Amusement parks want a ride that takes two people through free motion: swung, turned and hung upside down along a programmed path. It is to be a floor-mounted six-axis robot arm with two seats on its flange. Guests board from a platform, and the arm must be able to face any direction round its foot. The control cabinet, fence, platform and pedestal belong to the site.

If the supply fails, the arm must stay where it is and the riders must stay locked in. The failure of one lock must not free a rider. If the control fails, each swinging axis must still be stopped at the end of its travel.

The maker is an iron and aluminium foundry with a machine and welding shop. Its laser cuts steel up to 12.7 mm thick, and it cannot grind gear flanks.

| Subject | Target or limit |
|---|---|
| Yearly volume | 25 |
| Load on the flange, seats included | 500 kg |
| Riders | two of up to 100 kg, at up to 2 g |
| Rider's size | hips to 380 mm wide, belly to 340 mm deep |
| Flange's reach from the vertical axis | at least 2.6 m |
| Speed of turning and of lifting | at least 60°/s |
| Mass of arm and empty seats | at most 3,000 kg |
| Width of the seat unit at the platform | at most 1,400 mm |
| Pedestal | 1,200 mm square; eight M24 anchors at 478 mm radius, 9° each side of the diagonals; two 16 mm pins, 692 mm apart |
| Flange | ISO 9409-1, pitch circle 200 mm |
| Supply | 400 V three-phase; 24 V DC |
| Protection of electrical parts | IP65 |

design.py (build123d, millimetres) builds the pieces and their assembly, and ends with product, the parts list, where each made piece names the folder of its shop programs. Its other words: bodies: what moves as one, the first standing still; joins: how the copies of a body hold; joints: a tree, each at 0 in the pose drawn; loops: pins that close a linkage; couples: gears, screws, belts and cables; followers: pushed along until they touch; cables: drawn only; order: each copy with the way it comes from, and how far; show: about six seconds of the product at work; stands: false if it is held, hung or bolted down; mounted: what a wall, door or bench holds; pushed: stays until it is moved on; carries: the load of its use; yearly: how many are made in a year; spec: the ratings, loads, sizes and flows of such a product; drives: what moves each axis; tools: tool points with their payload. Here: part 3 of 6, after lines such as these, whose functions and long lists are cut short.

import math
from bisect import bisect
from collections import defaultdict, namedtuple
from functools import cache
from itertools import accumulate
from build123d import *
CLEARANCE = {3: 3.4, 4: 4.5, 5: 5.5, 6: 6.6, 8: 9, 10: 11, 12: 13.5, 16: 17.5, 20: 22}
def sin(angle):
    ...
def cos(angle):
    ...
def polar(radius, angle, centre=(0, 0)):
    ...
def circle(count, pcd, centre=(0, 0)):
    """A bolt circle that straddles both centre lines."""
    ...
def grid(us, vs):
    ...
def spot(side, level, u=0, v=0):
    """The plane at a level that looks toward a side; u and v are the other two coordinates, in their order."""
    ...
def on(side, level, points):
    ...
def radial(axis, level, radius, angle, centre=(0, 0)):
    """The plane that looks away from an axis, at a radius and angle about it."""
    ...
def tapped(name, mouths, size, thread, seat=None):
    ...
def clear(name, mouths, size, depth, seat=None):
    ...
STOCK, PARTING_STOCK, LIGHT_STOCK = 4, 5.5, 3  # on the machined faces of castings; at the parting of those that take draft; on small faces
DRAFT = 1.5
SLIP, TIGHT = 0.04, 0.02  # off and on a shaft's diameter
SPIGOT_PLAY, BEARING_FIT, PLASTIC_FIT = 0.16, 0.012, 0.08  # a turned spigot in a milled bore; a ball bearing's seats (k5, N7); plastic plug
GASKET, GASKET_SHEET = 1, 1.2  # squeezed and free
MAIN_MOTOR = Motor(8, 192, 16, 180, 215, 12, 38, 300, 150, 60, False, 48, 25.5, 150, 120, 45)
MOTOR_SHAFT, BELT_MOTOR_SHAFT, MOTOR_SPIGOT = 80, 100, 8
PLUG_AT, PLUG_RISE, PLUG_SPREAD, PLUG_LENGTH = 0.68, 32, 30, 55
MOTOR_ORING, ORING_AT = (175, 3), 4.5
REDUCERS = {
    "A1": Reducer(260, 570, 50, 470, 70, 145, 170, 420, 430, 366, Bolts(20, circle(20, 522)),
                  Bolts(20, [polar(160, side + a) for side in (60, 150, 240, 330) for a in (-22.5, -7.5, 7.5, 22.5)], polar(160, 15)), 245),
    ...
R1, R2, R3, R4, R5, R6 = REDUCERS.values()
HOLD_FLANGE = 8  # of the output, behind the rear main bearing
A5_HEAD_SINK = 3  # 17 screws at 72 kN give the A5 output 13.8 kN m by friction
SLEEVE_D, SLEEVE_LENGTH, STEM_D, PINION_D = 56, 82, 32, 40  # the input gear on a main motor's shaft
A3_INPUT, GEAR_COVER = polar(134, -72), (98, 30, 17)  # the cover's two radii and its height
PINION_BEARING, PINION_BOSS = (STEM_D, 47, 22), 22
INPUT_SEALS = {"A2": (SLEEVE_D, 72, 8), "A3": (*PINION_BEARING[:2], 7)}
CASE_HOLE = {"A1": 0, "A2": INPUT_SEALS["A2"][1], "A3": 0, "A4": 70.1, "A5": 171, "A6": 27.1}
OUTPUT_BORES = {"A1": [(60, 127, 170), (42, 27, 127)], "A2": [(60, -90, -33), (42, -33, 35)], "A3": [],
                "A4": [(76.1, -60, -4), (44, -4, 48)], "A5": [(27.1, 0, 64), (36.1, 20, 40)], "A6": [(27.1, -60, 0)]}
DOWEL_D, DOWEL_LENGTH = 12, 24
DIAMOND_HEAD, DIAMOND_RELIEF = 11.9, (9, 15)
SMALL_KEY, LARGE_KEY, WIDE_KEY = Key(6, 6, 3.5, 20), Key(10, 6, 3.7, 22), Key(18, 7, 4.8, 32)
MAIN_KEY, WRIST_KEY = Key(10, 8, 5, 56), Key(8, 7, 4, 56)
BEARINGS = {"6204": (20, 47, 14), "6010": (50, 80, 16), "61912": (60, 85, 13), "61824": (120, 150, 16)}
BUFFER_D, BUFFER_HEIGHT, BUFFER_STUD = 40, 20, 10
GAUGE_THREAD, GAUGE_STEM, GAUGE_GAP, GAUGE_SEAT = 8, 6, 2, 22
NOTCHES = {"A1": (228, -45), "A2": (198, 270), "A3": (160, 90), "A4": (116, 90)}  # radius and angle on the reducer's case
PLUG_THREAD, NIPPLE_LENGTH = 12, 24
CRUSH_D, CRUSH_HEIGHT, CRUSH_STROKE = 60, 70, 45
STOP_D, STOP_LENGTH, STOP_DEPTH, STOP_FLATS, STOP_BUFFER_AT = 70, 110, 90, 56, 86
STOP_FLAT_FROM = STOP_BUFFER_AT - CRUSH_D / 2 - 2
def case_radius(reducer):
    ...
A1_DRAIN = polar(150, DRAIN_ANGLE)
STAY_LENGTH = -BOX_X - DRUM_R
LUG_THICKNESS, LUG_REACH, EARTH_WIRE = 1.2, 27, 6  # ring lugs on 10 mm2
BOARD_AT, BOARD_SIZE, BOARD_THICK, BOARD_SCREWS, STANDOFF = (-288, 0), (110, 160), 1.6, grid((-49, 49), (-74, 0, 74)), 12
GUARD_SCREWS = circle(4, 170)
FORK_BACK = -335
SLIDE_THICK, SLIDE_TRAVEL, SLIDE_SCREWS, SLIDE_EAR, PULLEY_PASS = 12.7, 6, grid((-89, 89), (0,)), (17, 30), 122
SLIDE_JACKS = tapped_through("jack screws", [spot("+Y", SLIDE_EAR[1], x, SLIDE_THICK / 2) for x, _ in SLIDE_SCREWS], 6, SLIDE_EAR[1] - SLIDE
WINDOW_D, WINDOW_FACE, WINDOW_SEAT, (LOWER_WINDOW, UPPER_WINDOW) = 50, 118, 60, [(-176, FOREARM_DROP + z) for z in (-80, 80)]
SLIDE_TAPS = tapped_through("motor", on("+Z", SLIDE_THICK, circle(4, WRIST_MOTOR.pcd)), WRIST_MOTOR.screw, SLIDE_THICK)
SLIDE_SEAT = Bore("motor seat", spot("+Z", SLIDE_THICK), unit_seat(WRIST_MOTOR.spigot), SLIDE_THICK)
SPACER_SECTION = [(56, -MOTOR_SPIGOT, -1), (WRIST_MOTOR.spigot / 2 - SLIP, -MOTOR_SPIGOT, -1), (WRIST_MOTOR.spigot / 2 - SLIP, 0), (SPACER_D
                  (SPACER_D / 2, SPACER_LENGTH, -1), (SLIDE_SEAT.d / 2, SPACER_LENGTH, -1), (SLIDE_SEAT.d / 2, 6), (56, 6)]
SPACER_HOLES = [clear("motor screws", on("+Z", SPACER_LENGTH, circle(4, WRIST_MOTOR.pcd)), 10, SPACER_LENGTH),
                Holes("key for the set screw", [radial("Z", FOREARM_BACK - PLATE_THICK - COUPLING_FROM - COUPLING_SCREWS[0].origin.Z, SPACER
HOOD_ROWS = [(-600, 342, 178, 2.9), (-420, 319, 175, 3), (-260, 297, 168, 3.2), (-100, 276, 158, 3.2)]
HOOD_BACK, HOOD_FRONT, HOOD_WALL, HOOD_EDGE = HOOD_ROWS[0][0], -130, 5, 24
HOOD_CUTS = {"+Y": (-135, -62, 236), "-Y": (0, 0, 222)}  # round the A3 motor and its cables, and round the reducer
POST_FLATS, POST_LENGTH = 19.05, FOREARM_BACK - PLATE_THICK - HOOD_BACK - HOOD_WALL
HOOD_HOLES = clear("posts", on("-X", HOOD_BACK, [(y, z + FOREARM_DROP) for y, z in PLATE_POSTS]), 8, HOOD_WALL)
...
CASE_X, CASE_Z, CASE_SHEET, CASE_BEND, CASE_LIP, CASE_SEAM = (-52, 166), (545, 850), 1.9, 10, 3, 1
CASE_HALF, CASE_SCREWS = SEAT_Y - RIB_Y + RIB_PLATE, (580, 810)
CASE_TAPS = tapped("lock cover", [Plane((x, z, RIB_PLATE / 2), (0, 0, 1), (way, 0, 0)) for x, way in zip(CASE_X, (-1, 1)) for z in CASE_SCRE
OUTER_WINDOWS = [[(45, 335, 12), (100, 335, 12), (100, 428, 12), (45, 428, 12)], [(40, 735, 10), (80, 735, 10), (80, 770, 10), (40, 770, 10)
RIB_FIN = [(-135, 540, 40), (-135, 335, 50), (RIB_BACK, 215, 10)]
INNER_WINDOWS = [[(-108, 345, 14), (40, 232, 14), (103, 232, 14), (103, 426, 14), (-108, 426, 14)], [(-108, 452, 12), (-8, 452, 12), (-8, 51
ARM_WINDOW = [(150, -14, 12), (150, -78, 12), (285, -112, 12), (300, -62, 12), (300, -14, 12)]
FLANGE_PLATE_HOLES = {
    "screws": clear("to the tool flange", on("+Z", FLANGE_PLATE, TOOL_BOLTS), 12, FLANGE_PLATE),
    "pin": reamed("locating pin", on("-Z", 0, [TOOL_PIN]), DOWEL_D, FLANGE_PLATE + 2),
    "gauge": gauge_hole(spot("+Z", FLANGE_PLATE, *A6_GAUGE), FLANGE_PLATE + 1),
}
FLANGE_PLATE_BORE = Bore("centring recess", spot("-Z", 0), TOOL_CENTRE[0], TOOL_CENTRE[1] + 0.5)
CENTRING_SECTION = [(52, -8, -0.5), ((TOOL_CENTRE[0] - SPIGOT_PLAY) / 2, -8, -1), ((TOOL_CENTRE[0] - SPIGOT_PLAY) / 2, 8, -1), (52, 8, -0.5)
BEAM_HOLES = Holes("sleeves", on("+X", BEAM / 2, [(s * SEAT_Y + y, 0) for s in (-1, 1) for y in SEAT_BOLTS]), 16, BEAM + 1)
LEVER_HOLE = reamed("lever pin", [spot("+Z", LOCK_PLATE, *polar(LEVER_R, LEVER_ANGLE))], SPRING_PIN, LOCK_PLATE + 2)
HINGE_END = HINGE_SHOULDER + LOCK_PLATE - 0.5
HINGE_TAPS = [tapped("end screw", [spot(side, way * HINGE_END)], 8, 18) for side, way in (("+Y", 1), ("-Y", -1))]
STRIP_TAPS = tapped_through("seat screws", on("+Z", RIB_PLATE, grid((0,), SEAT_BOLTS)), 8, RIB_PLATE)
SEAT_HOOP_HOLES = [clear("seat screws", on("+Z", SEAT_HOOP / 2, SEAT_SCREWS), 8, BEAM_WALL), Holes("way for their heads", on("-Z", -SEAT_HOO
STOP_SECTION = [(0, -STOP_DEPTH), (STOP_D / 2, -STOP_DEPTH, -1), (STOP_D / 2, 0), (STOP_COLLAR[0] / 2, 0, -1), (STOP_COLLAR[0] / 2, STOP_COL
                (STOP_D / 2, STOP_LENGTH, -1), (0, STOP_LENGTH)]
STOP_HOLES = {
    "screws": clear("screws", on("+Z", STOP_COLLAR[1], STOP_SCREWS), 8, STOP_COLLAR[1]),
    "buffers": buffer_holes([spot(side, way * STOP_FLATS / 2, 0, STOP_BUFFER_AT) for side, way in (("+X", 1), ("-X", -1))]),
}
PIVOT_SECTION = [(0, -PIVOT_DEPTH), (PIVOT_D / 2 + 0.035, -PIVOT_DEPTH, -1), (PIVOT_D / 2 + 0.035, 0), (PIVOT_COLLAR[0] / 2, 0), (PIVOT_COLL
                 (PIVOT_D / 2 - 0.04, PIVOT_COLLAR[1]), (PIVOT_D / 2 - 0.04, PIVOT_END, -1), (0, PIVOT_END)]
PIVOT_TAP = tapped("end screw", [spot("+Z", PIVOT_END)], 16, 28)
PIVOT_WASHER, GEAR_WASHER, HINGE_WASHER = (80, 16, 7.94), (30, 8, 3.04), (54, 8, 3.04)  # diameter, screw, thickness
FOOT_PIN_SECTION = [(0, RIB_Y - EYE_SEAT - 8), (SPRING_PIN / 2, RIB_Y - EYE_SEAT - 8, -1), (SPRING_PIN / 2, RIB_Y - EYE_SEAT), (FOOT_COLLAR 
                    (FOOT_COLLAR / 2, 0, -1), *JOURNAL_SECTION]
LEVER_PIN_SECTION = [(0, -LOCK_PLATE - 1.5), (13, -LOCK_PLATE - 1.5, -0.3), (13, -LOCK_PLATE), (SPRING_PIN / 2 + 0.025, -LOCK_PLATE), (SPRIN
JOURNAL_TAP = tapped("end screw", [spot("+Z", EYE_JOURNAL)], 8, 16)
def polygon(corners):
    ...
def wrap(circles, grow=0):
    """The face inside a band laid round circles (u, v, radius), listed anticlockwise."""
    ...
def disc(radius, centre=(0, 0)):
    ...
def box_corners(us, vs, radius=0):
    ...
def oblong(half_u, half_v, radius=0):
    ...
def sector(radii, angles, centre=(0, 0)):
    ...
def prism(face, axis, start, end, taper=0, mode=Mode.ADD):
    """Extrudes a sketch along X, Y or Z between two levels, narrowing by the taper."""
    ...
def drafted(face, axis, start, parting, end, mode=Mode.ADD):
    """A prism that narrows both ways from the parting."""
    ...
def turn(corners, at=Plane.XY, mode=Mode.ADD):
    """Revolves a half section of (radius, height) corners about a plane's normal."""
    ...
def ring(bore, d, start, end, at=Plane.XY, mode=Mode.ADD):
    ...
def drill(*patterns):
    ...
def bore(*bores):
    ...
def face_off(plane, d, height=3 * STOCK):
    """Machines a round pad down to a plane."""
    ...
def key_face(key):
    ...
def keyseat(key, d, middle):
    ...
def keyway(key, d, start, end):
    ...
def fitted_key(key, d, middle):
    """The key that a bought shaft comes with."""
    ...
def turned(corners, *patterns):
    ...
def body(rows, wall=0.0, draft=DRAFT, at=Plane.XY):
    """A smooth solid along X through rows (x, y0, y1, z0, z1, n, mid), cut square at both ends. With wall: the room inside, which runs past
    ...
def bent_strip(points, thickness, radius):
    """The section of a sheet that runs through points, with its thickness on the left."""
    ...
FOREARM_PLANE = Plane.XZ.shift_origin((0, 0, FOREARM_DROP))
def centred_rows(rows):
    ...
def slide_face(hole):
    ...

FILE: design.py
def make_motor_slide():
    with BuildPart() as slide:
        prism(slide_face(PULLEY_PASS), "Z", 0, SLIDE_THICK)
        bore(SLIDE_SEAT)
        drill(SLIDE_TAPS, SLIDE_JACKS)
    return slide.part


def make_motor_spacer():
    return turned(SPACER_SECTION, *SPACER_HOLES)


def hood_body(wall=0.0):
    """The closed moulding that the hood is cut from, or the room in it, which is a little fuller for an even wall."""
    rows = [(*sizes, fullness + wall / 125) for *sizes, fullness in HOOD_ROWS]
    with BuildPart() as cup:
        add(body(centred_rows(rows), wall, draft=0, at=FOREARM_PLANE))
        if wall:
            prism(oblong(500, 500), "X", HOOD_BACK + wall, rows[-1][0] - wall, mode=Mode.INTERSECT)
        fillet([edge for face in cup.faces().filter_by(GeomType.PLANE) for edge in face.edges()], HOOD_EDGE - wall)
    return cup.part


def make_hood():
    with BuildPart() as hood:
        add(hood_body())
        add(hood_body(HOOD_WALL), mode=Mode.SUBTRACT)
        split(bisect_by=spot("-X", HOOD_FRONT))
        for side, (x, z, radius) in HOOD_CUTS.items():
            ring(0, 2 * radius, 0, 200, spot(side, 0, x, z), Mode.SUBTRACT)
        drill(HOOD_HOLES, HOOD_VENTS)
    return hood.part


def post_holes(length):
    return [tapped("screw", [spot("+Z", length)], 8, 20), tapped("stud", [spot("-Z", 0)], 8, 20)]


def make_post(length):
    with BuildPart() as post:
        with BuildSketch():
            RegularPolygon(POST_FLATS / 2, 6, major_radius=False)
        extrude(amount=length)
        drill(*post_holes(length))
    return post.part


def make_hood_post():
    return make_post(POST_LENGTH)


def make_box_stay():
    return make_post(STAY_LENGTH)


def shaft_section(shaft):
    """Stock tube or bar; each end has a lead-in, and a tube's ends a ground seat that runs up to a shoulder."""
    inner, ends = shaft.d / 2 - shaft.wall if shaft.wall else 0, []
    for level, way, seat, deep in zip((shaft.start, shaft.end), (1, -1), shaft.seats, shaft.bores[1:] if shaft.bores else (0, 0)):
        inside = [(inner, level + way * deep), (shaft.bores[0] / 2, level + way * deep), (shaft.bores[0] / 2, level, -SHAFT_LEAD)] if deep else [(inner, level, -SHAFT_LEAD * bool(inner))]
        shoulder = [(shaft.ground / 2, level + way * seat), (shaft.d / 2, level + way * seat)] if seat else []
        ends.append([*inside, (shaft.ground / 2, level, -SHAFT_LEAD), *shoulder])
    return ends[0] + ends[1][::-1]


def make_drive_shaft(shaft):
    with BuildPart() as piece:
        turn(shaft_section(shaft))
        for middle in shaft.keys:
            keyseat(shaft.key, shaft.ground, middle)
    return piece.part


def end_zones(shaft, lengths):
    zones = (shaft.start, shaft.start + lengths[0]), (shaft.end - lengths[1], shaft.end)
    return [zone for zone, length in zip(zones, lengths) if length]


def ground_seats(shaft):
    return end_zones(shaft, shaft.seats) or [(shaft.start, shaft.end)]


def ground_bores(shaft):
    return end_zones(shaft, shaft.bores[1:]) if shaft.bores else []


def make_a4_tube():
    return make_drive_shaft(A4_TUBE)


def make_a5_tube():
    return make_drive_shaft(A5_TUBE)


def make_a6_shaft():
    return make_drive_shaft(A6_SHAFT)


# ---------------------------------------------------------------- wrist
@cache
def fork_outer():
    back, wide = FORK_BACK - FORK_PILOT - PARTING_STOCK, CHEEK_OUT + PARTING_STOCK
    plan = [(back, -wide), (150, -wide), (150, -CHEEK_IN), (FORK_WEB, -CHEEK_IN, 20), (FORK_WEB, CHEEK_IN, 20), (150, CHEEK_IN), (150, wide), (back, wide)]
    with BuildPart() as envelope:
        prism(wrap([(0, 0, CHEEK_R), (-400, 0, NECK_R + 2)]), "Y", -200, 200)
        turn(FORK_SHOULDER, spot("+X", 0), Mode.INTERSECT)
        drafted(polygon(box_corners((BLOCK_BACK - 8, -4), (-200, -100))), "Z", -BLOCK_SEAT - LIGHT_STOCK, 0, BLOCK_SEAT + LIGHT_STOCK)
    with BuildPart() as outer:
        drafted(polygon(plan), "Z", -150, 0, 150)
        add(envelope.part, mode=Mode.INTERSECT)
        turn(CROSS_TUBE, spot("+Y", 0, APEX))
        ring(0, 122, FORK_WEB - 8, APEX, spot("+X", 0))
    return outer.part


@cache
def fork_cores():
    """The bevel gears' room with its three mouths, and the two eyes on the A5 axis."""
    with BuildPart() as room:
        turn(CROSS_ROOM, spot("+Y", 0, APEX))
        turn([(0, APEX), (47, APEX), (47, FORK_BACK - 55), (0, FORK_BACK - 60)], spot("+X", 0))
    with BuildPart() as eyes:
        left, right, seal = (d / 2 - STOCK for d in (R5.body_d, BEARINGS["61824"][1], TRUNNION_SEAL[1]))
        turn([(0, -215), (right, -210), (right, -CHEEK_SEAT - STOCK), (seal, -CHEEK_SEAT - STOCK), (seal, -60), (left, 60), (left, CHEEK_SEAT + STOCK),
              (R5.flange_d / 2 - 3, CHEEK_SEAT + STOCK + 1), (R5.flange_d / 2 - 3, 210), (0, 215)], spot("+Y", 0))
    return room.part, eyes.part


def make_wrist_fork():
    with BuildPart() as fork:
        add(fork_outer())
        add(fork_cores(), mode=Mode.SUBTRACT)
        for side, way in (("+Y", 1), ("-Y", -1)):
            face_off(spot(side, way * CHEEK_OUT, APEX / 2), 600)
        face_off(FORK_BORES["pilot"].mouth, 300)
        for side, way in (("+Z", 1), ("-Z", -1)):
            face_off(spot(side, way * BLOCK_SEAT, BLOCK_BACK / 2, BLOCK_Y), 220)
        bore(*FORK_BORES.values())
        drill(*FORK_HOLES.values())
    return fork.part


def make_stop_block():
    with BuildPart() as block:
        prism(polygon(BLOCK_OUTLINE), "Z", 0, BLOCK_THICK)
        drill(*BLOCK_HOLES.values())
    return block.part


@cache
def swing_outer():
    right, nose, left = SWING_RIGHT - PARTING_STOCK, A6_SEAT + PARTING_STOCK, SWING_LEFT + PARTING_STOCK
    plan = [(-130, right), (135, right), (135, -170), (nose, -170), (nose, 140), (150, 140), (150, left), (-130, left)]
    with BuildPart() as outer:
        ring(0, 2 * SWING_R, -130, 130, spot("+Y", 0))
        turn(NOSE_SECTION, spot("+X", 0))
        drafted(polygon(SWING_EAR), "Z", -EAR_HALF, 0, EAR_HALF)
        drafted(polygon(plan), "Z", -140, 0, 140, Mode.INTERSECT)
    return outer.part


@cache
def swing_core():
    with BuildPart() as core:
        turn(SWING_ROOM, spot("+Y", 0))
        turn(NOSE_ROOM, spot("+X", 0))
    return core.part


def make_swing_housing():
    with BuildPart() as swing:
        add(swing_outer())
        add(swing_core(), mode=Mode.SUBTRACT)
        face_off(spot("+Y", SWING_LEFT), 2 * SWING_R + 16)
        face_off(spot("-Y", SWING_RIGHT), 2 * SWING_R + 16)
        face_off(spot("+X", A6_SEAT), 350)
        bore(*SWING_BORES.values())
        drill(*SWING_HOLES.values())
    return swing.part


@cache
def cover_outer():
    with BuildPart() as outer:
        prism(wrap(COVER_OUTLINE), "Z", -LIGHT_STOCK, COVER_HEIGHT, DRAFT)
        fillet(outer.edges().group_by(Axis.Z)[-1], COVER_EDGE)
    return outer.part


@cache
def cover_core():
    mouth = wrap(COVER_ROOM, 1)
    with BuildPart() as core:
        prism(mouth, "Z", -LIGHT_STOCK, GEAR_ROOM, 3)
        chamfer(core.edges().group_by(Axis.Z)[-1], 5)
        prism(mouth, "Z", -LIGHT_STOCK, -30, 5)
        turn(IDLER_BOSS_SECTION, spot("+Z", 0, -GEAR_STEP), Mode.SUBTRACT)
    return core.part


def make_cheek_cover():
    with BuildPart() as cover:
        add(cover_outer())
        add(cover_core(), mode=Mode.SUBTRACT)
        face_off(spot("-Z", 0, APEX / 2), 600)
        face_off(IDLER_SEAT.mouth, 44)
        bore(IDLER_SEAT)
        drill(*COVER_HOLES.values())
    return cover.part


def make_cover_gasket():
    with BuildPart() as gasket:
        with BuildSketch():
            add(wrap(COVER_OUTLINE))
            add(wrap(COVER_ROOM, 2), mode=Mode.SUBTRACT)
            with Locations(*COVER_SCREWS, *COVER_DOWELS):
                Circle(3.5, mode=Mode.SUBTRACT)
        extrude(amount=GASKET_SHEET)
    return gasket.part


def make_bearing_cartridge():
    return turned(CARTRIDGE_SECTION, CARTRIDGE_HOLES)


def make_cross_shaft():
    with BuildPart() as shaft:
        turn(CROSS_SHAFT_SECTION)
        for middle in (MITRE_KEY, GEAR_KEY):
            keyseat(SMALL_KEY, BORE_6204, middle)
        drill(CROSS_SHAFT_END)
    return shaft.part


def flank(module, teeth, radius, backlash):
    """Half the angle of an involute tooth at a radius."""
    base = module * teeth / 2 * cos(20)
    roll = math.acos(min(base / radius, 1))
    return math.degrees((math.pi * module / 2 - backlash) / (module * teeth) + math.tan(math.radians(20)) - math.radians(20) - math.tan(roll) + roll)


def gear_face():
    pitch, base = GEAR_STEP / 2, GEAR_STEP / 2 * cos(20)
    root, edges = pitch - 1.25 * MODULE, []
    radii = [root + (TIP_R - root) * k / 5 for k in range(6)]
    for k in range(TEETH):
        rising, falling = ([polar(r, 360 * k / TEETH + way * flank(MODULE, TEETH, max(r, base), BACKLASH)) for r in radii] for way in (-1, 1))
        following = polar(root, 360 * (k + 1) / TEETH - flank(MODULE, TEETH, max(root, base), BACKLASH))
        edges += [Edge.make_spline([Vector(p) for p in rising]), Edge.make_line(rising[-1], falling[-1]), Edge.make_spline([Vector(p) for p in falling[::-1]]),
                  Edge.make_line(falling[0], following)]
    return Face(Wire(edges))

def make_transfer_gear():
    with BuildPart() as gear:
        turn(GEAR_SECTION)
        prism(gear_face(), "Z", CARTRIDGE_END, GEAR_TO, mode=Mode.INTERSECT)
        keyway(SMALL_KEY, BORE_6204, CARTRIDGE_END, GEAR_TO)
    return gear.part


def make_idler_gear():
    with BuildPart() as gear:
        turn(IDLER_SECTION)
        prism(gear_face(), "Z", CARTRIDGE_END, GEAR_TO, mode=Mode.INTERSECT)
    return gear.part


def make_idler_pin():
    return turned(IDLER_PIN_SECTION, IDLER_PIN_TAP)


def make_input_ring():
    return turned(INPUT_RING_SECTION)


def make_tool_flange():
    return turned(TOOL_SECTION, *TOOL_HOLES.values())


def make_stop_pin():
    with BuildPart() as pin:
        turn(STOP_SECTION)
        for way in (1, -1):
            prism(Pos(way * (STOP_FLATS + STOP_D) / 2, 0) * oblong(STOP_D / 2, STOP_D / 2), "Z", STOP_FLAT_FROM, STOP_LENGTH, mode=Mode.SUBTRACT)
        drill(*STOP_HOLES.values())
    return pin.part


def make_pivot_pin():
    return turned(PIVOT_SECTION, PIVOT_TAP)


def make_end_washer(d, screw, thickness):
    with BuildPart() as washer:
        ring(CLEARANCE[screw], d, 0, thickness)
    return washer.part


def make_pivot_washer():
    return make_end_washer(*PIVOT_WASHER)


def make_gear_washer():
    return make_end_washer(*GEAR_WASHER)


def make_hinge_washer():
    return make_end_washer(*HINGE_WASHER)


def make_converter_board():
    with BuildPart() as board:
        with BuildSketch():
            Rectangle(*BOARD_SIZE)
            with Locations(*BOARD_SCREWS):
                Circle(1.6, mode=Mode.SUBTRACT)
        extrude(amount=BOARD_THICK)
    return board.part


# ---------------------------------------------------------------- gondola
def on_rim(along, above=0):
    """A point of the gondola, measured along a bucket's rim and square to it."""
    return polar(above, RIM_RISE + 90, polar(along, RIM_RISE, RIM_CORNER))


def on_floor(along, above=0):
    """A point of a bucket, measured along its underside and square to it."""
    return polar(above, 90 - FLOOR_FALL, polar(along, -FLOOR_FALL, FLOOR_START))


def under_seat(along, above=0, *corner):
    return *on_rim(*on_floor(along, above)), *corner


def floor_plane(along, above=0, y=0):
    x, z = on_floor(along, above)
    return Plane((x, y, z), (cos(FLOOR_FALL), 0, -sin(FLOOR_FALL)), (sin(FLOOR_FALL), 0, cos(FLOOR_FALL)))


def mirrored(corners):
    return [*corners, *((-u, *rest) for u, *rest in corners[::-1])]


def make_flange_plate():
    with BuildPart() as plate:
        prism(oblong(*FLANGE_PLATE_SIZE), "Z", 0, FLANGE_PLATE)
        ring(0, FLANGE_PLATE_HOLE, 0, FLANGE_PLATE, mode=Mode.SUBTRACT)
        bore(FLANGE_PLATE_BORE)
        drill(*FLANGE_PLATE_HOLES.values())
    return plate.part


def make_centring_ring():
    return turned(CENTRING_SECTION)


def make_cross_beam():
    with BuildPart() as beam:
        prism(oblong(BEAM / 2, BEAM / 2, BEAM_CORNER), "Y", -BEAM_LENGTH / 2, BEAM_LENGTH / 2)
        prism(oblong(BEAM / 2 - BEAM_WALL, BEAM / 2 - BEAM_WALL, BEAM_CORNER - BEAM_WALL), "Y", -BEAM_LENGTH / 2, BEAM_LENGTH / 2, mode=Mode.SUBTRACT)
        drill(BEAM_HOLES)
    return beam.part


def make_beam_sleeve():
    with BuildPart() as sleeve:
        ring(BEAM_SLEEVE[0] - 2 * BEAM_SLEEVE[1], BEAM_SLEEVE[0], -BEAM, 0)
    return sleeve.part


def make_back_bracket():
    corner = BRACKET_BEND + BRACKET_SHEET
    side_view = [(BRACKET_BACK, BRACKET_WEB[0]), (BRACKET_BACK + corner, BRACKET_WEB[0]), (FLANGE_PLATE, BRACKET_FEET[0]), (FLANGE_PLATE, BRACKET_FEET[1]),
                 (BRACKET_BACK + corner, BRACKET_WEB[1]), (BRACKET_BACK, BRACKET_WEB[1])]
    with BuildPart() as bracket:
        prism(bent_strip([(FLANGE_PLATE, BRACKET_HALF), (BRACKET_BACK, BRACKET_HALF), (BRACKET_BACK, -BRACKET_HALF), (FLANGE_PLATE, -BRACKET_HALF)], BRACKET_SHEET, BRACKET_BEND), "Z", *BRACKET_FEET)
        prism(polygon(side_view), "Y", -BRACKET_HALF, BRACKET_HALF, mode=Mode.INTERSECT)
        for z in BRACKET_WINDOWS:
            prism(Pos(0, z) * oblong(*BRACKET_WINDOW), "X", BRACKET_BACK, BRACKET_BACK + BRACKET_SHEET, mode=Mode.SUBTRACT)
        for z in BRACKET_EYES:
            prism(disc(BRACKET_EYE / 2, ((BRACKET_BACK + FLANGE_PLATE) / 2, z)), "Y", -BRACKET_HALF, BRACKET_HALF, mode=Mode.SUBTRACT)
    return bracket.part


def tongue_corners():
    """The tongue that carries a bolster, from the rib's front edge and back to it."""
    tip, low, high = TONGUE
    root = lambda above: (*on_rim((RIB_FRONT - RIM_CORNER[0] + above * sin(RIM_RISE)) / cos(RIM_RISE), above), 2)
    return [root(low), (*on_rim(tip, low), 20), (*on_rim(tip, high), 30), root(high)]


def beam_notch(z):
    half = BEAM / 2 + 0.2
    return [(RIB_BACK, z + half), (FRAME_FRONT, z + half, BEAM_CORNER - 2), (FRAME_FRONT, z - half, BEAM_CORNER - 2), (RIB_BACK, z - half)]


def hinge_slot(back):
    (x, z), half = HINGE, HINGE_D / 2 + 1
    return [(back, z + half, 4), (x + half, z + half, half - 0.5), (x + half, z - half, half - 0.5), (back, z - half, 4)]


def hoop_way(along):
    return box_corners((along - SEAT_HOOP / 2 - 0.2, along + SEAT_HOOP / 2 + 0.2), (-SEAT_HOOP - 0.2, 0))


def make_rib(edge, windows, holes, taps=()):
    """edge: the corners from above the tongue, over the top and down the back, to below the tongue. A hole is (place, diameter)."""
    with BuildPart() as rib:
        with BuildSketch():
            add(polygon([*edge, *tongue_corners()]))
            for window in windows:
                add(polygon(window), mode=Mode.SUBTRACT)
            with Locations(*((HINGE[0], HINGE[1] + z) for z in HINGE_BOLTS)):
                Circle(CLEARANCE[12] / 2, mode=Mode.SUBTRACT)
            for place, d in holes:
                add(disc(d / 2, place), mode=Mode.SUBTRACT)
        extrude(amount=RIB_PLATE)
        if taps:
            drill(taps)
    return rib.part


def make_seat_rib():
    hx, hz = HINGE
    edge = [(RIB_FRONT, hz + 46, 40), (hx + 42, hz + 100, 40), (hx + 42, RIB_TOP, 20), (RIB_BACK, RIB_TOP, 12), *hinge_slot(RIB_BACK),
            *(corner for z in BEAM_Z[::-1] for corner in beam_notch(z)), (RIB_BACK, RIB_BOTTOM, 8), (RIB_FRONT, RIB_BOTTOM, 45)]
    return make_rib(edge, OUTER_WINDOWS, [(SPRING_FOOT, SPRING_PIN + 0.6), (SENSOR_AT, CLEARANCE[SENSOR_D])])


def make_rib_stiffener():
    with BuildPart() as stiffener:
        prism(oblong(STIFFENER_BAR[0] / 2, STIFFENER_BAR[1] / 2), "Z", -STIFFENER_LENGTH / 2, STIFFENER_LENGTH / 2)
    return stiffener.part


def make_inner_rib():
    (back, front), (low, high), half, (bumper, drop) = CASE_X, CASE_Z, BEAM / 2 + 0.2, BUMPER_AT
    case = [(RIB_FRONT, low - 36, 20), (front, low, 10), (front, high, CASE_BEND + 2), (back, high, CASE_BEND + 2), *hinge_slot(back), (back, RIB_FIN[0][1], 3)]
    arm = [(RIB_BACK, RIB_BOTTOM, 8), (RIB_FRONT, RIB_BOTTOM - 30, 80), under_seat(bumper + 45, drop - 45, 36), under_seat(SEAT_HOOP_AT[1] + 48, 16, 36), under_seat(20, 16, 40), (RIB_FRONT, -85, 20)]
    edge = [*case, *RIB_FIN, *beam_notch(BEAM_Z[1]), *beam_notch(BEAM_Z[0]), *arm]
    windows = [*INNER_WINDOWS, *([under_seat(*corner) for corner in window] for window in (ARM_WINDOW, *map(hoop_way, SEAT_HOOP_AT))),
               box_corners((FRAME_FRONT - 2 * half, FRAME_FRONT), (BEAM_Z[2] - half, BEAM_Z[2] + half), BEAM_CORNER - 2)]
    holes = [*(((HINGE[0] + x, HINGE[1] + z), CLEARANCE[8]) for x, z in ACTUATOR_SCREWS), (under_seat(*BUMPER_AT), CLEARANCE[10])]
    return make_rib(edge, windows, holes, CASE_TAPS)


def make_seat_hoop():
    """A U of square tube; those of the two seats pass through the inner ribs and are butt-welded in the middle."""
    (rear, front), outer = SEAT_HOOP_AT, SEAT_HOOP_LEG + SEAT_HOOP_BEND
    with BuildPart() as hoop:
        with BuildLine() as path:
            FilletPolyline((rear, 0), (rear, outer), (front, outer), (front, 0), radius=SEAT_HOOP_BEND)
        with BuildSketch(spot("+Y", 0, rear)):
            Rectangle(SEAT_HOOP, SEAT_HOOP)
            Rectangle(SEAT_HOOP - 2 * BEAM_WALL, SEAT_HOOP - 2 * BEAM_WALL, mode=Mode.SUBTRACT)
        sweep(path=path.wire())
        drill(*SEAT_HOOP_HOLES)
    return hoop.part


def make_bumper_lug():
    (x, z), (rear, front) = BUMPER_AT, (SEAT_HOOP_AT[1] + way * (SEAT_HOOP / 2 - 2) for way in (-1, 1))
    with BuildPart() as lug:
        with BuildSketch():
            add(polygon([(front, -SEAT_HOOP), (rear, -SEAT_HOOP), (x - BUMPER_EYE, z, 40), (x - BUMPER_EYE, z - BUMPER_EYE, 20), (front, z - BUMPER_EYE, 24)]))
            add(disc(CLEARANCE[10] / 2, BUMPER_AT), mode=Mode.SUBTRACT)
        extrude(amount=RIB_PLATE)
    return lug.part


def make_head_stay():
    half, top, corner = HEAD_STAY
    foot = BEAM_Z[2] + BEAM / 2
    with BuildPart() as stay:
        prism(polygon([(-half, foot), (half, foot), (half, top, corner), (-half, top, corner)]), "Z", 0, RIB_PLATE)
    return stay.part


def cover_screws():
    """Where the screws pass a half of the lock cover, whose origin is the middle of the case."""
    return on("+X", (CASE_X[1] - CASE_X[0]) / 2 + CASE_SHEET, grid((RIB_PLATE / 2 - CASE_HALF, CASE_HALF - RIB_PLATE / 2), CASE_SCREWS))


def make_lock_cover():
    wall, (low, high) = (CASE_X[1] - CASE_X[0]) / 2, CASE_Z
    with BuildPart() as cover:
        prism(bent_strip([(CASE_SEAM / 2, high), (wall, high), (wall, low)], CASE_SHEET, CASE_BEND), "Y", -CASE_HALF - CASE_LIP, CASE_HALF + CASE_LIP)
        drill(clear("screws", cover_screws(), 5, CASE_SHEET))
    return cover.part


def make_clamp_strip():
    with BuildPart() as strip:
        prism(oblong(*STRIP), "Z", 0, RIB_PLATE)
        drill(STRIP_TAPS)
    return strip.part


def make_horn_fin():
    """It stands upright in the bucket, on the sloping strip."""
    with BuildPart() as fin:
        prism(polygon([polar(-FIN_FOOT / 2, -FLOOR_FALL), polar(FIN_FOOT / 2, -FLOOR_FALL), (FIN_TOP[1], FIN_HEIGHT / 2, 60), (FIN_TOP[1], FIN_HEIGHT, 20), (FIN_TOP[0], FIN_HEIGHT, 20)]), "Z", 0, RIB_PLATE)
    return fin.part


def side_edges(piece, open_face=None):
    """The edges round the two broad sides of a pad or shell, but for those in the plane z = open_face."""
    sides = piece.faces().filter_by(lambda face: face.geom_type == GeomType.PLANE and abs(face.normal_at().Y) > 0.9)
    return [edge for face in sides for edge in face.edges() if open_face is None or abs(edge.center().Z - open_face) > 0.01]


def creases(shape, least, most):
    """The edges at which two faces meet at an angle within these bounds."""
    normals = defaultdict(list)
    for face in shape.faces():
        for edge in face.edges():
            normals[edge].append(face.normal_at(edge @ 0.5))
    return [edge for edge, (one, other) in normals.items() if least < one.get_angle(other) < most]


def soften(piece, edges, radius):
    """Eases a pad's edges toward a radius, by a chamfer whose own edges are chamfered again."""
    chamfer(edges, 0.586 * radius)
    chamfer(creases(piece.part, 30, 55), 0.215 * radius)


@cache
def bucket_body(inset=0.0):
    """The solid within a bucket's outer face, or within a face that lies further in."""
    def wall(rim, lean):
        """Where an end wall meets the rim's plane, and where it meets the floor."""
        x, (u, v) = rim + math.copysign(inset, lean) / cos(lean), on_floor(0, inset)
        run = (x - u - v * sin(lean) / cos(lean)) * cos(lean) / cos(lean + FLOOR_FALL)
        return (x, 0), on_floor(run, inset)

    (rear, heel), (front, nose) = wall(BUCKET_ENDS[0], SHELL_DRAFT), wall(BUCKET_ENDS[1], -NOSE_LEAN)
    half = [(BUCKET_HALF + (z * sin(SHELL_DRAFT) - inset) / cos(SHELL_DRAFT), z) for z in (-250, 0)]
    with BuildPart() as bucket:
        prism(polygon([rear, (*heel, BUCKET_HEEL - inset), (*nose, BUCKET_NOSE - inset), front]), "Y", -300, 300)
        prism(polygon(mirrored(half)), "X", 0, 700, mode=Mode.INTERSECT)
        fillet(side_edges(bucket, 0), BUCKET_EDGE - inset)
    return bucket.part


BUCKET_HOLES = clear("seat screws", [floor_plane(along, SHELL_WALL, y) for along, y in grid(SEAT_HOOP_AT, SEAT_BOLTS)], 8, SHELL_WALL)
BACK_HOLES = clear("backrest screws", on("+Z", SHELL_WALL, grid(BEAM_Z[1:], SEAT_BOLTS)), 8, SHELL_WALL)


def lip_cut():
    return polygon([*BUCKET_LIP, (BUCKET_LIP[-1][0], 40), (BUCKET_LIP[0][0], 40)])


def make_seat_shell():
    with BuildPart() as shell:
        add(bucket_body())
        add(bucket_body(SHELL_WALL), mode=Mode.SUBTRACT)
        prism(lip_cut(), "Y", -300, 300, mode=Mode.SUBTRACT)
        drill(BUCKET_HOLES)
    return shell.part


def strip_pocket(plane):
    """The recess in a cushion for a clamp strip and its screws' tips."""
    with BuildPart() as pocket:
        prism(oblong(STRIP[0] + 8, STRIP[1] + 8, 10), "Z", -1, RIB_PLATE + 6, FLOOR_FALL + 3)
    return plane.location * pocket.part


def blade_pocket(us, vs, start, end):
    """The drafted slot by which a pad is pushed over a steel plate; the foam grips it toward the top."""
    with BuildPart() as pocket:
        prism(polygon(box_corners(us, vs)), "Z", start, end, 0.5)
    return pocket.part


POCKET_HALF = RIB_PLATE / 2 + 0.8


def make_seat_cushion():
    x, z = on_floor(SEAT_HOOP_AT[1], SHELL_WALL + RIB_PLATE)
    with BuildPart() as horn:
        prism(polygon(HORN), "Y", -HORN_HALF, HORN_HALF)
        soften(horn, side_edges(horn, HORN[0][1]), HORN_EDGE)
    with BuildPart() as keel:
        prism(polygon(box_corners(*CUSHION_KEEL)), "Z", CUSHION_PARTING, CUSHION_PARTING - 140, KEEL_TAPER)
        floor = [on_floor(along, SHELL_WALL) for along in (0, KEEL_END)]
        prism(polygon([(BUCKET_ENDS[1], 0), (0, 0), *floor, (BUCKET_ENDS[1], CUSHION_PARTING - 20)]), "Y", -300, 300, mode=Mode.INTERSECT)
    with BuildPart() as cushion:
        prism(polygon(box_corners(*CUSHION_OUTLINE)), "Z", CUSHION_PARTING, CUSHION_TOP, SHELL_DRAFT)
        soften(cushion, cushion.edges().group_by(Axis.Z)[-1], CUSHION_EDGE)
        add(keel.part)
        add(horn.part)
        add([strip_pocket(floor_plane(along, SHELL_WALL)) for along in SEAT_HOOP_AT], mode=Mode.SUBTRACT)
        add(blade_pocket((x - FIN_FOOT / 2 - 3, x + FIN_TOP[1] + 4), (-POCKET_HALF - 0.8, POCKET_HALF + 0.8), z - 30, z + FIN_HEIGHT + 1), mode=Mode.SUBTRACT)
    return cushion.part


def back_rim(inset):
    rim = polygon(BACK_OUTLINE)
    return Face(rim.outer_wire().offset_2d(-inset / cos(SHELL_DRAFT))) if inset else rim


@cache
def back_body(inset=0.0):
    """The solid within a backrest's outer face, or within a face that lies further in; it lies on its back, with x toward the head."""
    with BuildPart() as tray:
        prism(back_rim(inset), "Z", BACK_DEPTH, inset, SHELL_DRAFT)
        fillet(tray.edges().group_by(Axis.Z)[0], BACK_EDGE - inset)
    return tray.part


def make_back_shell():
    with BuildPart() as shell:
        add(back_body())
        add(back_body(SHELL_WALL), mode=Mode.SUBTRACT)
        drill(BACK_HOLES)
    return shell.part


def make_back_cushion():
    with BuildPart() as cushion:
        rim = back_rim(SHELL_WALL + SHELL_PLAY)
        prism(rim, "Z", BACK_DEPTH, BACK_PAD, SHELL_DRAFT)
        soften(cushion, cushion.edges().group_by(Axis.Z)[-1], BACK_PAD_EDGE)
        prism(rim, "Z", BACK_DEPTH, SHELL_WALL, SHELL_DRAFT)
        chamfer(cushion.edges().group_by(Axis.Z)[0], BACK_EDGE - SHELL_WALL)
        ring(0, 2 * BACK_DISH[0], -100, 600, spot("+X", 0, 0, sum(BACK_DISH)), Mode.SUBTRACT)
        add([strip_pocket(spot("+Z", SHELL_WALL, z)) for z in BEAM_Z[1:]], mode=Mode.SUBTRACT)
    return cushion.part


def stay_pocket():
    middle = FRAME_FRONT - RIB_PLATE / 2
    return blade_pocket((middle - POCKET_HALF - 0.2, middle + POCKET_HALF + 0.2), (-HEAD_STAY[0] - 2, HEAD_STAY[0] + 2), HEADREST[-1][1] - 20, HEAD_STAY[1] + 1)


def make_headrest():
    with BuildPart() as cushion:
        prism(polygon(HEADREST), "Y", -HEADREST_HALF, HEADREST_HALF)
        soften(cushion, side_edges(cushion), HEADREST_EDGE)
        add(stay_pocket(), mode=Mode.SUBTRACT)
    return cushion.part


def tongue_pocket():
    return blade_pocket((BOLSTER[0][0] - 10, TONGUE[0] + 3), (-POCKET_HALF, POCKET_HALF), 0, TONGUE[2])


def make_side_bolster():
    with BuildPart() as bolster:
        prism(polygon(BOLSTER), "Y", -BOLSTER_HALF, BOLSTER_HALF)
        soften(bolster, side_edges(bolster, 0), BOLSTER_EDGE)
        add(tongue_pocket(), mode=Mode.SUBTRACT)
    return bolster.part


def restraint_side(start):
    """One leg of the restraint as seen from the side: its lines and arcs up to the lap bar's corner, and the angle at which it falls there."""
    here, fall, segments = (RESTRAINT_FROM, 0), 0, []
    for straight, radius, angle in RESTRAINT_BENDS:
        begin, side = polar(straight, -fall, here), math.copysign(90, angle)
        centre = polar(radius, -fall - side, begin)
        between, end = (polar(radius, side - fall - share * angle, centre) for share in (0.5, 1))
        segments += [(here if segments else (start, 0), begin, None), (begin, end, between)]
        here, fall = end, fall + angle
    return [*segments, (here, polar(RESTRAINT_LAP[0], -fall, here), None)], fall


def restraint_path(start):
    """The restraint's centre line: from the hinge over one shoulder, across the lap and back."""
    (segments, fall), lap, legs = restraint_side(start), RESTRAINT_LAP[1], []
    lifted = lambda place, y: Vector(place[0], y, place[1])
    for y in (RESTRAINT_HALF, -RESTRAINT_HALF):
        legs.append([Edge.make_three_point_arc(*(lifted(p, y) for p in (a, c, b))) if c else Edge.make_line(lifted(a, y), lifted(b, y)) for a, b, c in segments])
        legs[-1].append(Edge.make_three_point_arc(*(lifted(polar(lap * sin(t), -fall, segments[-1][1]), y - math.copysign(lap * (1 - cos(t)), y)) for t in (0, 45, 90))))
    return Wire([*legs[0], Edge.make_line(legs[0][-1] @ 1, legs[1][-1] @ 1), *legs[1][::-1]])


def handle_holes():
    """Through the last straight of each leg."""
    start, end, _ = restraint_side(RESTRAINT_FROM)[0][-1]
    feet = [(start[1] + end[1] + way * HANDLE_SPAN) / 2 for way in (-1, 1)]
    return clear("handles", on("+X", end[0] + RESTRAINT_TUBE / 2, grid((-RESTRAINT_HALF, RESTRAINT_HALF), feet)), 6, RESTRAINT_TUBE)


def make_restraint_tube():
    with BuildPart() as tube:
        with BuildSketch(spot("+X", RESTRAINT_FROM, RESTRAINT_HALF)):
            Rectangle(RESTRAINT_TUBE, RESTRAINT_TUBE)
            Rectangle(RESTRAINT_TUBE - 2 * RESTRAINT_WALL, RESTRAINT_TUBE - 2 * RESTRAINT_WALL, mode=Mode.SUBTRACT)
        sweep(path=restraint_path(RESTRAINT_FROM))
        drill(handle_holes())
    return tube.part


def make_restraint_cheek():
    with BuildPart() as cheek:
        with BuildSketch():
            add(wrap(CHEEK_OUTLINE))
            Circle(HINGE_D / 2 + 0.2, mode=Mode.SUBTRACT)
        extrude(amount=CHEEK_PLATE)
    return cheek.part


@cache
def restraint_foam():
    half = YOKE_OUTER[0][0] + 10
    with BuildPart() as foam:
        prism(polygon(YOKE_SIDE), "Y", -half, half)
        prism(polygon([*mirrored(YOKE_OUTER), *mirrored(YOKE_INNER[::-1])[::-1]]), "X", 0, 500, mode=Mode.INTERSECT)
        soften(foam, creases(foam.part, 25, 180), YOKE_EDGE)
        for mouth in handle_holes().mouths:
            ring(0, HANDLE_D + 2, -RESTRAINT_TUBE - 30, 30, mouth, Mode.SUBTRACT)
    return foam.part


def make_restraint_pad():
    with BuildPart() as pad:
        add(restraint_foam())
        with BuildSketch(spot("+X", RESTRAINT_FROM, RESTRAINT_HALF)):
            Rectangle(RESTRAINT_TUBE, RESTRAINT_TUBE)
        sweep(path=restraint_path(RESTRAINT_FROM), mode=Mode.SUBTRACT)
    return pad.part


def make_hinge_shaft():
    with BuildPart() as shaft:
        ring(0, HINGE_D, -HINGE_SHOULDER, HINGE_SHOULDER, spot("+Y", 0))
        prism(oblong(HINGE_SQUARE / 2, HINGE_SQUARE / 2), "Y", -HINGE_END, HINGE_END)
        drill(*HINGE_TAPS)
    return shaft.part


def square_hole():
    return oblong((HINGE_SQUARE + SQUARE_PLAY) / 2, (HINGE_SQUARE + SQUARE_PLAY) / 2)


def ratchet_face():
    """The lock sector's outline, without its gaps."""
    with BuildSketch() as blank:
        Circle(LOCK_HUB_R)
        add(sector((LOCK_HUB_R - 2, RATCHET_TIP), RATCHET_RIM))
        fillet([corner for angle in RATCHET_RIM for corner in blank.vertices() if math.dist((corner.X, corner.Y), polar(LOCK_HUB_R, angle)) < 0.01], RATCHET_WAIST)
    return blank.face()

def make_lock_sector():
    """Each gap has a radial flank that stops the restraint from opening, and a ramp on which the bolt rides while it closes."""
    gap = [(RATCHET_TIP + 1, 0), RATCHET_ROOT, RAMP_TOP, polar(RATCHET_TIP + 1, RATCHET_STEP - RATCHET_LAND)]
    with BuildPart() as ratchet:
        with BuildSketch(Plane.XY.offset(-RATCHET_PROUD)):
            add(ratchet_face())
            for angle in RATCHET_TEETH:
                add(Rot(0, 0, angle) * polygon(gap), mode=Mode.SUBTRACT)
            add(square_hole(), mode=Mode.SUBTRACT)
        extrude(amount=RATCHET_WIDE)
        for face in HUB_FACES:
            turn([(0, 0), (HUB_RECESS / 2, 0, HUB_FILLET), (HUB_RECESS / 2, RATCHET_PROUD), (0, RATCHET_PROUD)], face, Mode.SUBTRACT)
    return ratchet.part


def make_spring_lever():
    with BuildPart() as lever:
        with BuildSketch():
            add(wrap([(0, 0, LOCK_HUB_R), (*polar(LEVER_R, LEVER_ANGLE), 22)]))
            add(square_hole(), mode=Mode.SUBTRACT)
        extrude(amount=LOCK_PLATE)
        drill(LEVER_HOLE)
    return lever.part


def make_foot_pin():
    return turned(FOOT_PIN_SECTION, JOURNAL_TAP)


def make_lever_pin():
    return turned(LEVER_PIN_SECTION, JOURNAL_TAP)


# ---------------------------------------------------------------- bought pieces
CAP_HEADS = {3: 5.5, 4: 7, 5: 8.5, 6: 10, 8: 13, 10: 16, 12: 18, 16: 24, 20: 30}
CAP_KEYS = {3: 2.5, 4: 3, 5: 4, 6: 5, 8: 6, 10: 8, 12: 10, 16: 14, 20: 17}
BUTTON_HEADS = {5: (9.5, 2.75, 3), 6: (10.5, 3.3, 4), 8: (14, 4.4, 5)}


def hexagon(flats):
    return polygon([polar(flats / 2 / cos(30), 60 * k) for k in range(6)])


def make_screw(standard, size, length):
    with BuildPart() as screw:
        shank = [(0, -length), (size / 2, -length), (size / 2, 0)]
        if standard == "ISO4762":
            top, key = size, CAP_KEYS[size]
            turn([*shank, (CAP_HEADS[size] / 2, 0), (CAP_HEADS[size] / 2, top), (0, top)])
        elif standard == "ISO7380":
            head, top, key = BUTTON_HEADS[size]
            turn([*shank, (head / 2, 0), (head / 2, 0.3 * top), (0.58 * key + 0.4, top), (0, top)])
        else:
            top, key = 0, size / 2
            turn([(0, -length), (size / 2, -length, -0.6), (size / 2, 0), (0, 0)])
        prism(hexagon(key), "Z", top, top - 0.55 * (top or size), mode=Mode.SUBTRACT)
    return screw.part


def make_earth_lug():
    with BuildPart() as lug:
        prism(wrap([(0, 0, 7.5), (LUG_REACH - 8, 0, 3)]), "Z", 0, LUG_THICKNESS)
        ring(0, EARTH_WIRE + 1, LUG_REACH - 14, LUG_REACH, spot("+X", 0, 0, EARTH_WIRE / 2 + 0.8))
        ring(0, 8.4, 0, LUG_THICKNESS, mode=Mode.SUBTRACT)
    return lug.part


def make_shoulder_screw(d, length, size, thread, head, high, key):
    with BuildPart() as screw:
        turn([(0, -thread), (size / 2, -thread, -0.6), (size / 2, 0), (d / 2 - SLIP, 0), (d / 2 - SLIP, length), (head / 2, length), (head / 2, length + high, -1), (0, length + high)])
        prism(hexagon(key), "Z", length + high, length + high / 2, mode=Mode.SUBTRACT)
    return screw.part


def make_dowel(d, length):
    return turned([(0, 0), (d / 2, 0, -d / 10), (d / 2, length, -d / 10), (0, length)])


def make_diamond_pin():
    """A round shank below the origin and a relieved head above it, whose lands look along y."""
    half, shank, lead, (narrow, wide) = DOWEL_LENGTH / 2, (DOWEL_D + TIGHT) / 2, -DOWEL_D / 10, DIAMOND_RELIEF
    with BuildPart() as pin:
        turn([(0, 0), (DIAMOND_HEAD / 2, 0), (DIAMOND_HEAD / 2, half, lead), (0, half)])
        prism(polygon([(narrow / 2, 0), (0, wide / 2), (-narrow / 2, 0), (0, -wide / 2)]), "Z", 0, half, mode=Mode.INTERSECT)
        turn([(0, -half), (shank, -half, lead), (shank, 0), (0, 0)])
    return pin.part


def make_key(key):
    with BuildPart() as piece:
        prism(key_face(key), "X", 0, key.height)
    return piece.part


def make_sleeve(bore_d, d, width, edge=0.3):
    return turned([(bore_d / 2, 0), (d / 2, 0, -edge), (d / 2, width, -edge), (bore_d / 2, width)])


def make_bearing_ring(size, outer):
    d, big, width = BEARINGS[size]
    split = d + 0.32 * (big - d)
    return make_sleeve(split + 0.6, big, width) if outer else turned(box_corners((d / 2, split / 2), (0, width)))


def make_o_ring():
    """Its cord is drawn with eight sides."""
    bore_d, cord = MOTOR_ORING
    with BuildPart() as seal:
        turn(box_corners((bore_d / 2, bore_d / 2 + cord), (-cord / 2, cord / 2), -0.3 * cord))
    return seal.part


def studded(size, length, head):
    return turned([(0, -length), (size / 2, -length, -0.6), *[(size / 2, 0)] * (head[0][1] == 0), *head])


def make_buffer():
    return studded(BUFFER_STUD, 11, [(BUFFER_D / 2 - 0.5, 0), (BUFFER_D / 2 - 0.5, 8), (BUFFER_D / 2 - 3, BUFFER_HEIGHT, -2), (0, BUFFER_HEIGHT)])


def make_crush_buffer(d):
    r = d / 2
    return studded(BUFFER_STUD, 11, [(r, 0), (r, 8), (r - 2, 8), (r - 2, CRUSH_HEIGHT - 14), (r, CRUSH_HEIGHT - 14), (r, CRUSH_HEIGHT, -2), (0, CRUSH_HEIGHT)])


def make_zeroing_gauge(reach):
    return turned([(0, -reach), (GAUGE_STEM / 2, -reach, -1), (GAUGE_STEM / 2, -9), (GAUGE_THREAD / 2, -9, -0.6), (GAUGE_THREAD / 2, 0), (8, 0), (8, 9), (9.5, 9), (9.5, 24, -1), (0, 24)])


def make_hose_nipple():
    with BuildPart() as nipple:
        add(studded(PLUG_THREAD, 8, [(PLUG_THREAD / 2, NIPPLE_LENGTH, -1), (0, NIPPLE_LENGTH)]))
        prism(hexagon(17), "Z", 0, 6)
        ring(0, 8, -8, NIPPLE_LENGTH, mode=Mode.SUBTRACT)
    return nipple.part


def make_window_plug():
    r = (WINDOW_D + PLASTIC_FIT) / 2
    return turned([(0, 0), (r - 2, 0), (r - 2, -12), (r, -12, -1), (r, 0), (WINDOW_SEAT / 2 - 1, 0), (WINDOW_SEAT / 2 - 1, 3, -1), (0, 3)])


def make_lever_sensor():
    reach = HINGE_SHOULDER - RIB_Y - SENSOR_GAP
    with BuildPart() as sensor:
        add(studded(SENSOR_D, SENSOR_TAIL, [(SENSOR_D / 2, reach, -0.5), (0, reach)]))
        prism(hexagon(17), "Z", 0, 4)
    return sensor.part


def make_sensor_nut():
    with BuildPart() as nut:
        prism(hexagon(17), "Z", 0, 4)
        ring(0, SENSOR_D, 0, 4, mode=Mode.SUBTRACT)
    return nut.part


def make_oil_plug():
    with BuildPart() as plug:
        add(studded(PLUG_THREAD, 8, [(9, 0), (9, 4, -0.6), (0, 4)]))
        prism(hexagon(6), "Z", 4, -2, mode=Mode.SUBTRACT)
    return plug.part


def make_relief_valve():
    return studded(PLUG_THREAD, 10, [(9, 0), (9, 5), (16, 5, -1), (16, 24, -4), (0, 24)])


def motor_inside(motor):
    """Radius, from and to of each room in a motor's casing, from the shaft's end back."""
    r, z = motor.side / 192, -motor.length / 300
    return {"front": (40 * r, 24 * z, 6 * z), "stator": (84 * r, 168 * z, 32 * z), "brake": (70 * r, 216 * z, 176 * z), "rear": (40 * r, 240 * z, 222 * z),
            "resolver": (44 * r, 282 * z, 256 * z)}


def journal(motor):
    return motor.shaft + 2


def plug_tips(motor):
    """Where the power and the resolver cable leave a motor, and which way."""
    z, side = -PLUG_AT * motor.length, motor.side / 2
    return [((side + PLUG_RISE, y, z + PLUG_LENGTH), (0, 0, 1)) if motor.angled else ((side + PLUG_LENGTH, y, z), (1, 0, 0)) for y in (PLUG_SPREAD * 0.8, -PLUG_SPREAD * 0.8)]


def make_motor_casing(motor):
    half, shoulder = motor.side / 2, motor.cap_length - motor.length
    cut = math.sqrt(2) * (motor.side / math.sqrt(2) - motor.pcd / 2 + motor.screw + 1)
    with BuildPart() as casing:
        prism(oblong(half, half, -0.1 * motor.side), "Z", -motor.flange, 0)
        for start, end, inset in ((-motor.flange, 0.16 * shoulder, 0), (0.16 * shoulder, 0.68 * shoulder, 2), (0.68 * shoulder, shoulder, 0)):
            prism(oblong(half - inset, half - inset, -cut), "Z", start, end)
        turn([(0, -motor.length), (motor.cap / 2, -motor.length, -6), (motor.cap / 2, shoulder), (0, shoulder)])
        turn([(0, 0), (motor.spigot / 2 - SLIP / 2, 0), (motor.spigot / 2 - SLIP / 2, MOTOR_SPIGOT, -0.5), (0, MOTOR_SPIGOT)])
        for (x, y, z), _ in plug_tips(motor):
            ring(0, 28, half - 6, x + 14 * motor.angled, spot("+X", 0, y, -PLUG_AT * motor.length))
            if motor.angled:
                ring(0, 24, -PLUG_AT * motor.length, z, spot("+Z", 0, x, y))
        if motor is MAIN_MOTOR:
            ring(MOTOR_ORING[0], motor.spigot, ORING_AT - 2, ORING_AT + 2, mode=Mode.SUBTRACT)
            for point in GUARD_SCREWS:
                ring(0, 5, shoulder, shoulder + 12, spot("+Z", 0, *point), Mode.SUBTRACT)
        ring(0, journal(motor) + 0.5, 14 - motor.length, MOTOR_SPIGOT, mode=Mode.SUBTRACT)
        for radius, start, end in motor_inside(motor).values():
            ring(0, 2 * radius, start, end, mode=Mode.SUBTRACT)
        drill(clear("flange", on("+Z", 0, circle(4, motor.pcd)), motor.screw, motor.flange - 1)._replace(depth=motor.flange))
    return casing.part


def make_motor_stator(motor):
    radius, start, end = motor_inside(motor)["stator"]
    return turned([(0.6 * radius, start + 18), (0.68 * radius, start + 18), (0.68 * radius, start), (0.9 * radius, start), (0.9 * radius, start + 18), (radius, start + 18),
                   (radius, end - 18), (0.9 * radius, end - 18), (0.9 * radius, end), (0.68 * radius, end), (0.68 * radius, end - 18), (0.6 * radius, end - 18)])


def make_motor_brake(motor):
    radius, start, end = motor_inside(motor)["brake"]
    hub = journal(motor) / 2 + 3
    return turned([(hub, start), (radius, start), (radius, end), (hub, end), (hub, end - 6), (radius - 6, end - 6), (radius - 6, end - 12.4), (hub, end - 12.4)])


def make_motor_resolver(motor):
    radius, start, end = motor_inside(motor)["resolver"]
    return make_sleeve(journal(motor) + 0.6, 2 * radius, end - start, 0)


def make_motor_bearing(motor):
    radius, start, end = motor_inside(motor)["front"]
    return make_sleeve(journal(motor) + SLIP, 2 * radius, end - start, 0)


def make_motor_rotor(motor, shaft=MOTOR_SHAFT):
    rooms = motor_inside(motor)
    with BuildPart() as rotor:
        turn([(0, 16 - motor.length), (journal(motor) / 2, 16 - motor.length), (journal(motor) / 2, MOTOR_SPIGOT + 2), (motor.shaft / 2, MOTOR_SPIGOT + 2),
              (motor.shaft / 2, shaft, -1), (0, shaft)])
        radius, start, end = rooms["stator"]
        ring(0, 1.2 * radius - 2, start + 18, end - 18)
        radius, start, end = rooms["brake"]
        ring(0, 2 * radius - 14, end - 12.2, end - 6.2)
        key = MAIN_KEY if motor is MAIN_MOTOR else WRIST_KEY._replace(length=shaft - 20)
        fitted_key(key, motor.shaft, shaft - 4 - key.length / 2)
    return rotor.part


def reducer_levels(r):
    """The inside of the case's back, the back of the output's head, and the main bearings' width."""
    return min(r.back, 12) - r.back, r.out - 2.1 * r.out_bolts.size - 4, round(0.05 * r.body_d)


def oil_mouths(r):
    """The upright A1 reducer has a drain in its bottom in place of these plugs."""
    return [radial("Z", r.flange / 2, r.flange_d / 2 - 5, a) for a in (90, 270)] if r.flange > 25 and r is not R1 else []


def drain_mouths(r):
    return on("-Z", -r.back, [A1_DRAIN]) if r is R1 else []


def input_mouth(axis):
    """Where the input gear enters the back of a reducer's case."""
    return spot("+Z", -R3.back - GEAR_COVER[2] - PINION_BOSS, *A3_INPUT) if axis == "A3" else spot("+Z", -REDUCERS[axis].back)


def make_reducer_case(axis):
    r, hole = REDUCERS[axis], CASE_HOLE[axis] / 2
    (rear, neck, wide), outside, lip, pins = reducer_levels(r), r.body_d / 2 - SLIP / 2, (r.body_d + r.out_d) / 4, r.core_d / 2 + 2
    with BuildPart() as case:
        turn([(hole, -r.back), (outside, -r.back, -1), (outside, 0), (r.flange_d / 2, 0, -1), (r.flange_d / 2, r.flange, -1), (outside, r.flange), (outside, r.front, -1),
              (lip, r.front), (lip, r.front - 8), (r.out_d / 2 + 1, r.front - 8), (r.out_d / 2 + 1, neck - 1), (r.race_d / 2, neck - 1), (r.race_d / 2, neck - 1 - wide),
              (pins, neck - 1 - wide), (pins, rear + HOLD_FLANGE + wide), (r.race_d / 2, rear + HOLD_FLANGE + wide), (r.race_d / 2, rear), (hole, rear)])
        if axis == "A3":
            prism(wrap([(0, 0, GEAR_COVER[0]), (*A3_INPUT, GEAR_COVER[1])]), "Z", -r.back, -r.back - GEAR_COVER[2])
            ring(0, 2 * GEAR_COVER[1], 0, PINION_BOSS, input_mouth(axis))
            ring(0, PINION_BEARING[1], 0, INPUT_SEALS[axis][2] + PINION_BEARING[2], input_mouth(axis), Mode.SUBTRACT)
            ring(0, PINION_D + 3, 0, rear + r.back + GEAR_COVER[2] + PINION_BOSS, input_mouth(axis), Mode.SUBTRACT)
        if axis == "A6":
            turn([(hole, MITRE_BACK + 4 - A6_SEAT), (26, MITRE_BACK + 4 - A6_SEAT, -2), (30, -r.back), (hole, -r.back)])
        for point in r.case_bolts.points:
            ring(0, CLEARANCE[r.case_bolts.size], 0, r.flange, spot("+Z", 0, *point), Mode.SUBTRACT)
        for mouth in oil_mouths(r):
            turn([(0, -14), (PLUG_THREAD / 2, -14), (PLUG_THREAD / 2, 0), (10, 0), (10, 6), (0, 6)], mouth, Mode.SUBTRACT)
        for mouth in drain_mouths(r):
            ring(0, PLUG_THREAD, -r.back - rear, 0, mouth, Mode.SUBTRACT)
        if axis in NOTCHES:
            ring(0, DOWEL_D, 0, 13, spot("+Z", 0, case_radius(r)), Mode.SUBTRACT)
            ring(0, 4, 0, outside - lip + 2, radial("Z", r.front + 0.5, lip - 1, NOTCHES[axis][1]), Mode.SUBTRACT)
    return case.part


def make_reducer_output(axis):
    r = REDUCERS[axis]
    (rear, neck, _), bolts, lip = reducer_levels(r), r.out_bolts, min(r.core_d + (r.race_d - r.core_d) / 3, r.out_d - 2) / 2
    with BuildPart() as output:
        turn([(0, rear + 1), (lip, rear + 1), (lip, rear + HOLD_FLANGE - SLIP), (r.core_d / 2, rear + HOLD_FLANGE - SLIP), (r.core_d / 2, neck - 1 + SLIP), (lip, neck - 1 + SLIP), (lip, neck),
              (r.out_d / 2 - SLIP / 2, neck), (r.out_d / 2 - SLIP / 2, r.out, -1), (0, r.out)])
        for d, start, end in OUTPUT_BORES[axis]:
            ring(0, d, start, end, mode=Mode.SUBTRACT)
        d, start = (CLEARANCE[bolts.size], rear) if axis == "A5" else (bolts.size, neck + 4)
        for point in bolts.points:
            ring(0, d, start, r.out, spot("+Z", 0, *point), Mode.SUBTRACT)
            if axis == "A5":
                ring(0, CAP_HEADS[bolts.size] + 1, rear, A5_HEAD_SINK, spot("+Z", 0, *point), Mode.SUBTRACT)
        ring(0, DOWEL_D, r.out - 13, r.out, spot("+Z", 0, *bolts.dowel), Mode.SUBTRACT)
    return output.part


def make_reducer_bearing(axis):
    r = REDUCERS[axis]
    return make_sleeve(r.core_d + 2 * SLIP, r.race_d, reducer_levels(r)[2], 0)


def make_lip_seal(shaft, seat, width):
    inner, outer, web = shaft / 2, seat / 2, width - 2
    return turned([(inner, 1), (inner + 1, 1), (inner + 1, web), (outer - 1, web), (outer - 1, 0), (outer, 0), (outer, width), (inner, width)])


def make_reducer_seal(axis):
    r = REDUCERS[axis]
    return make_lip_seal(r.out_d, (r.body_d + r.out_d) / 2, 8)
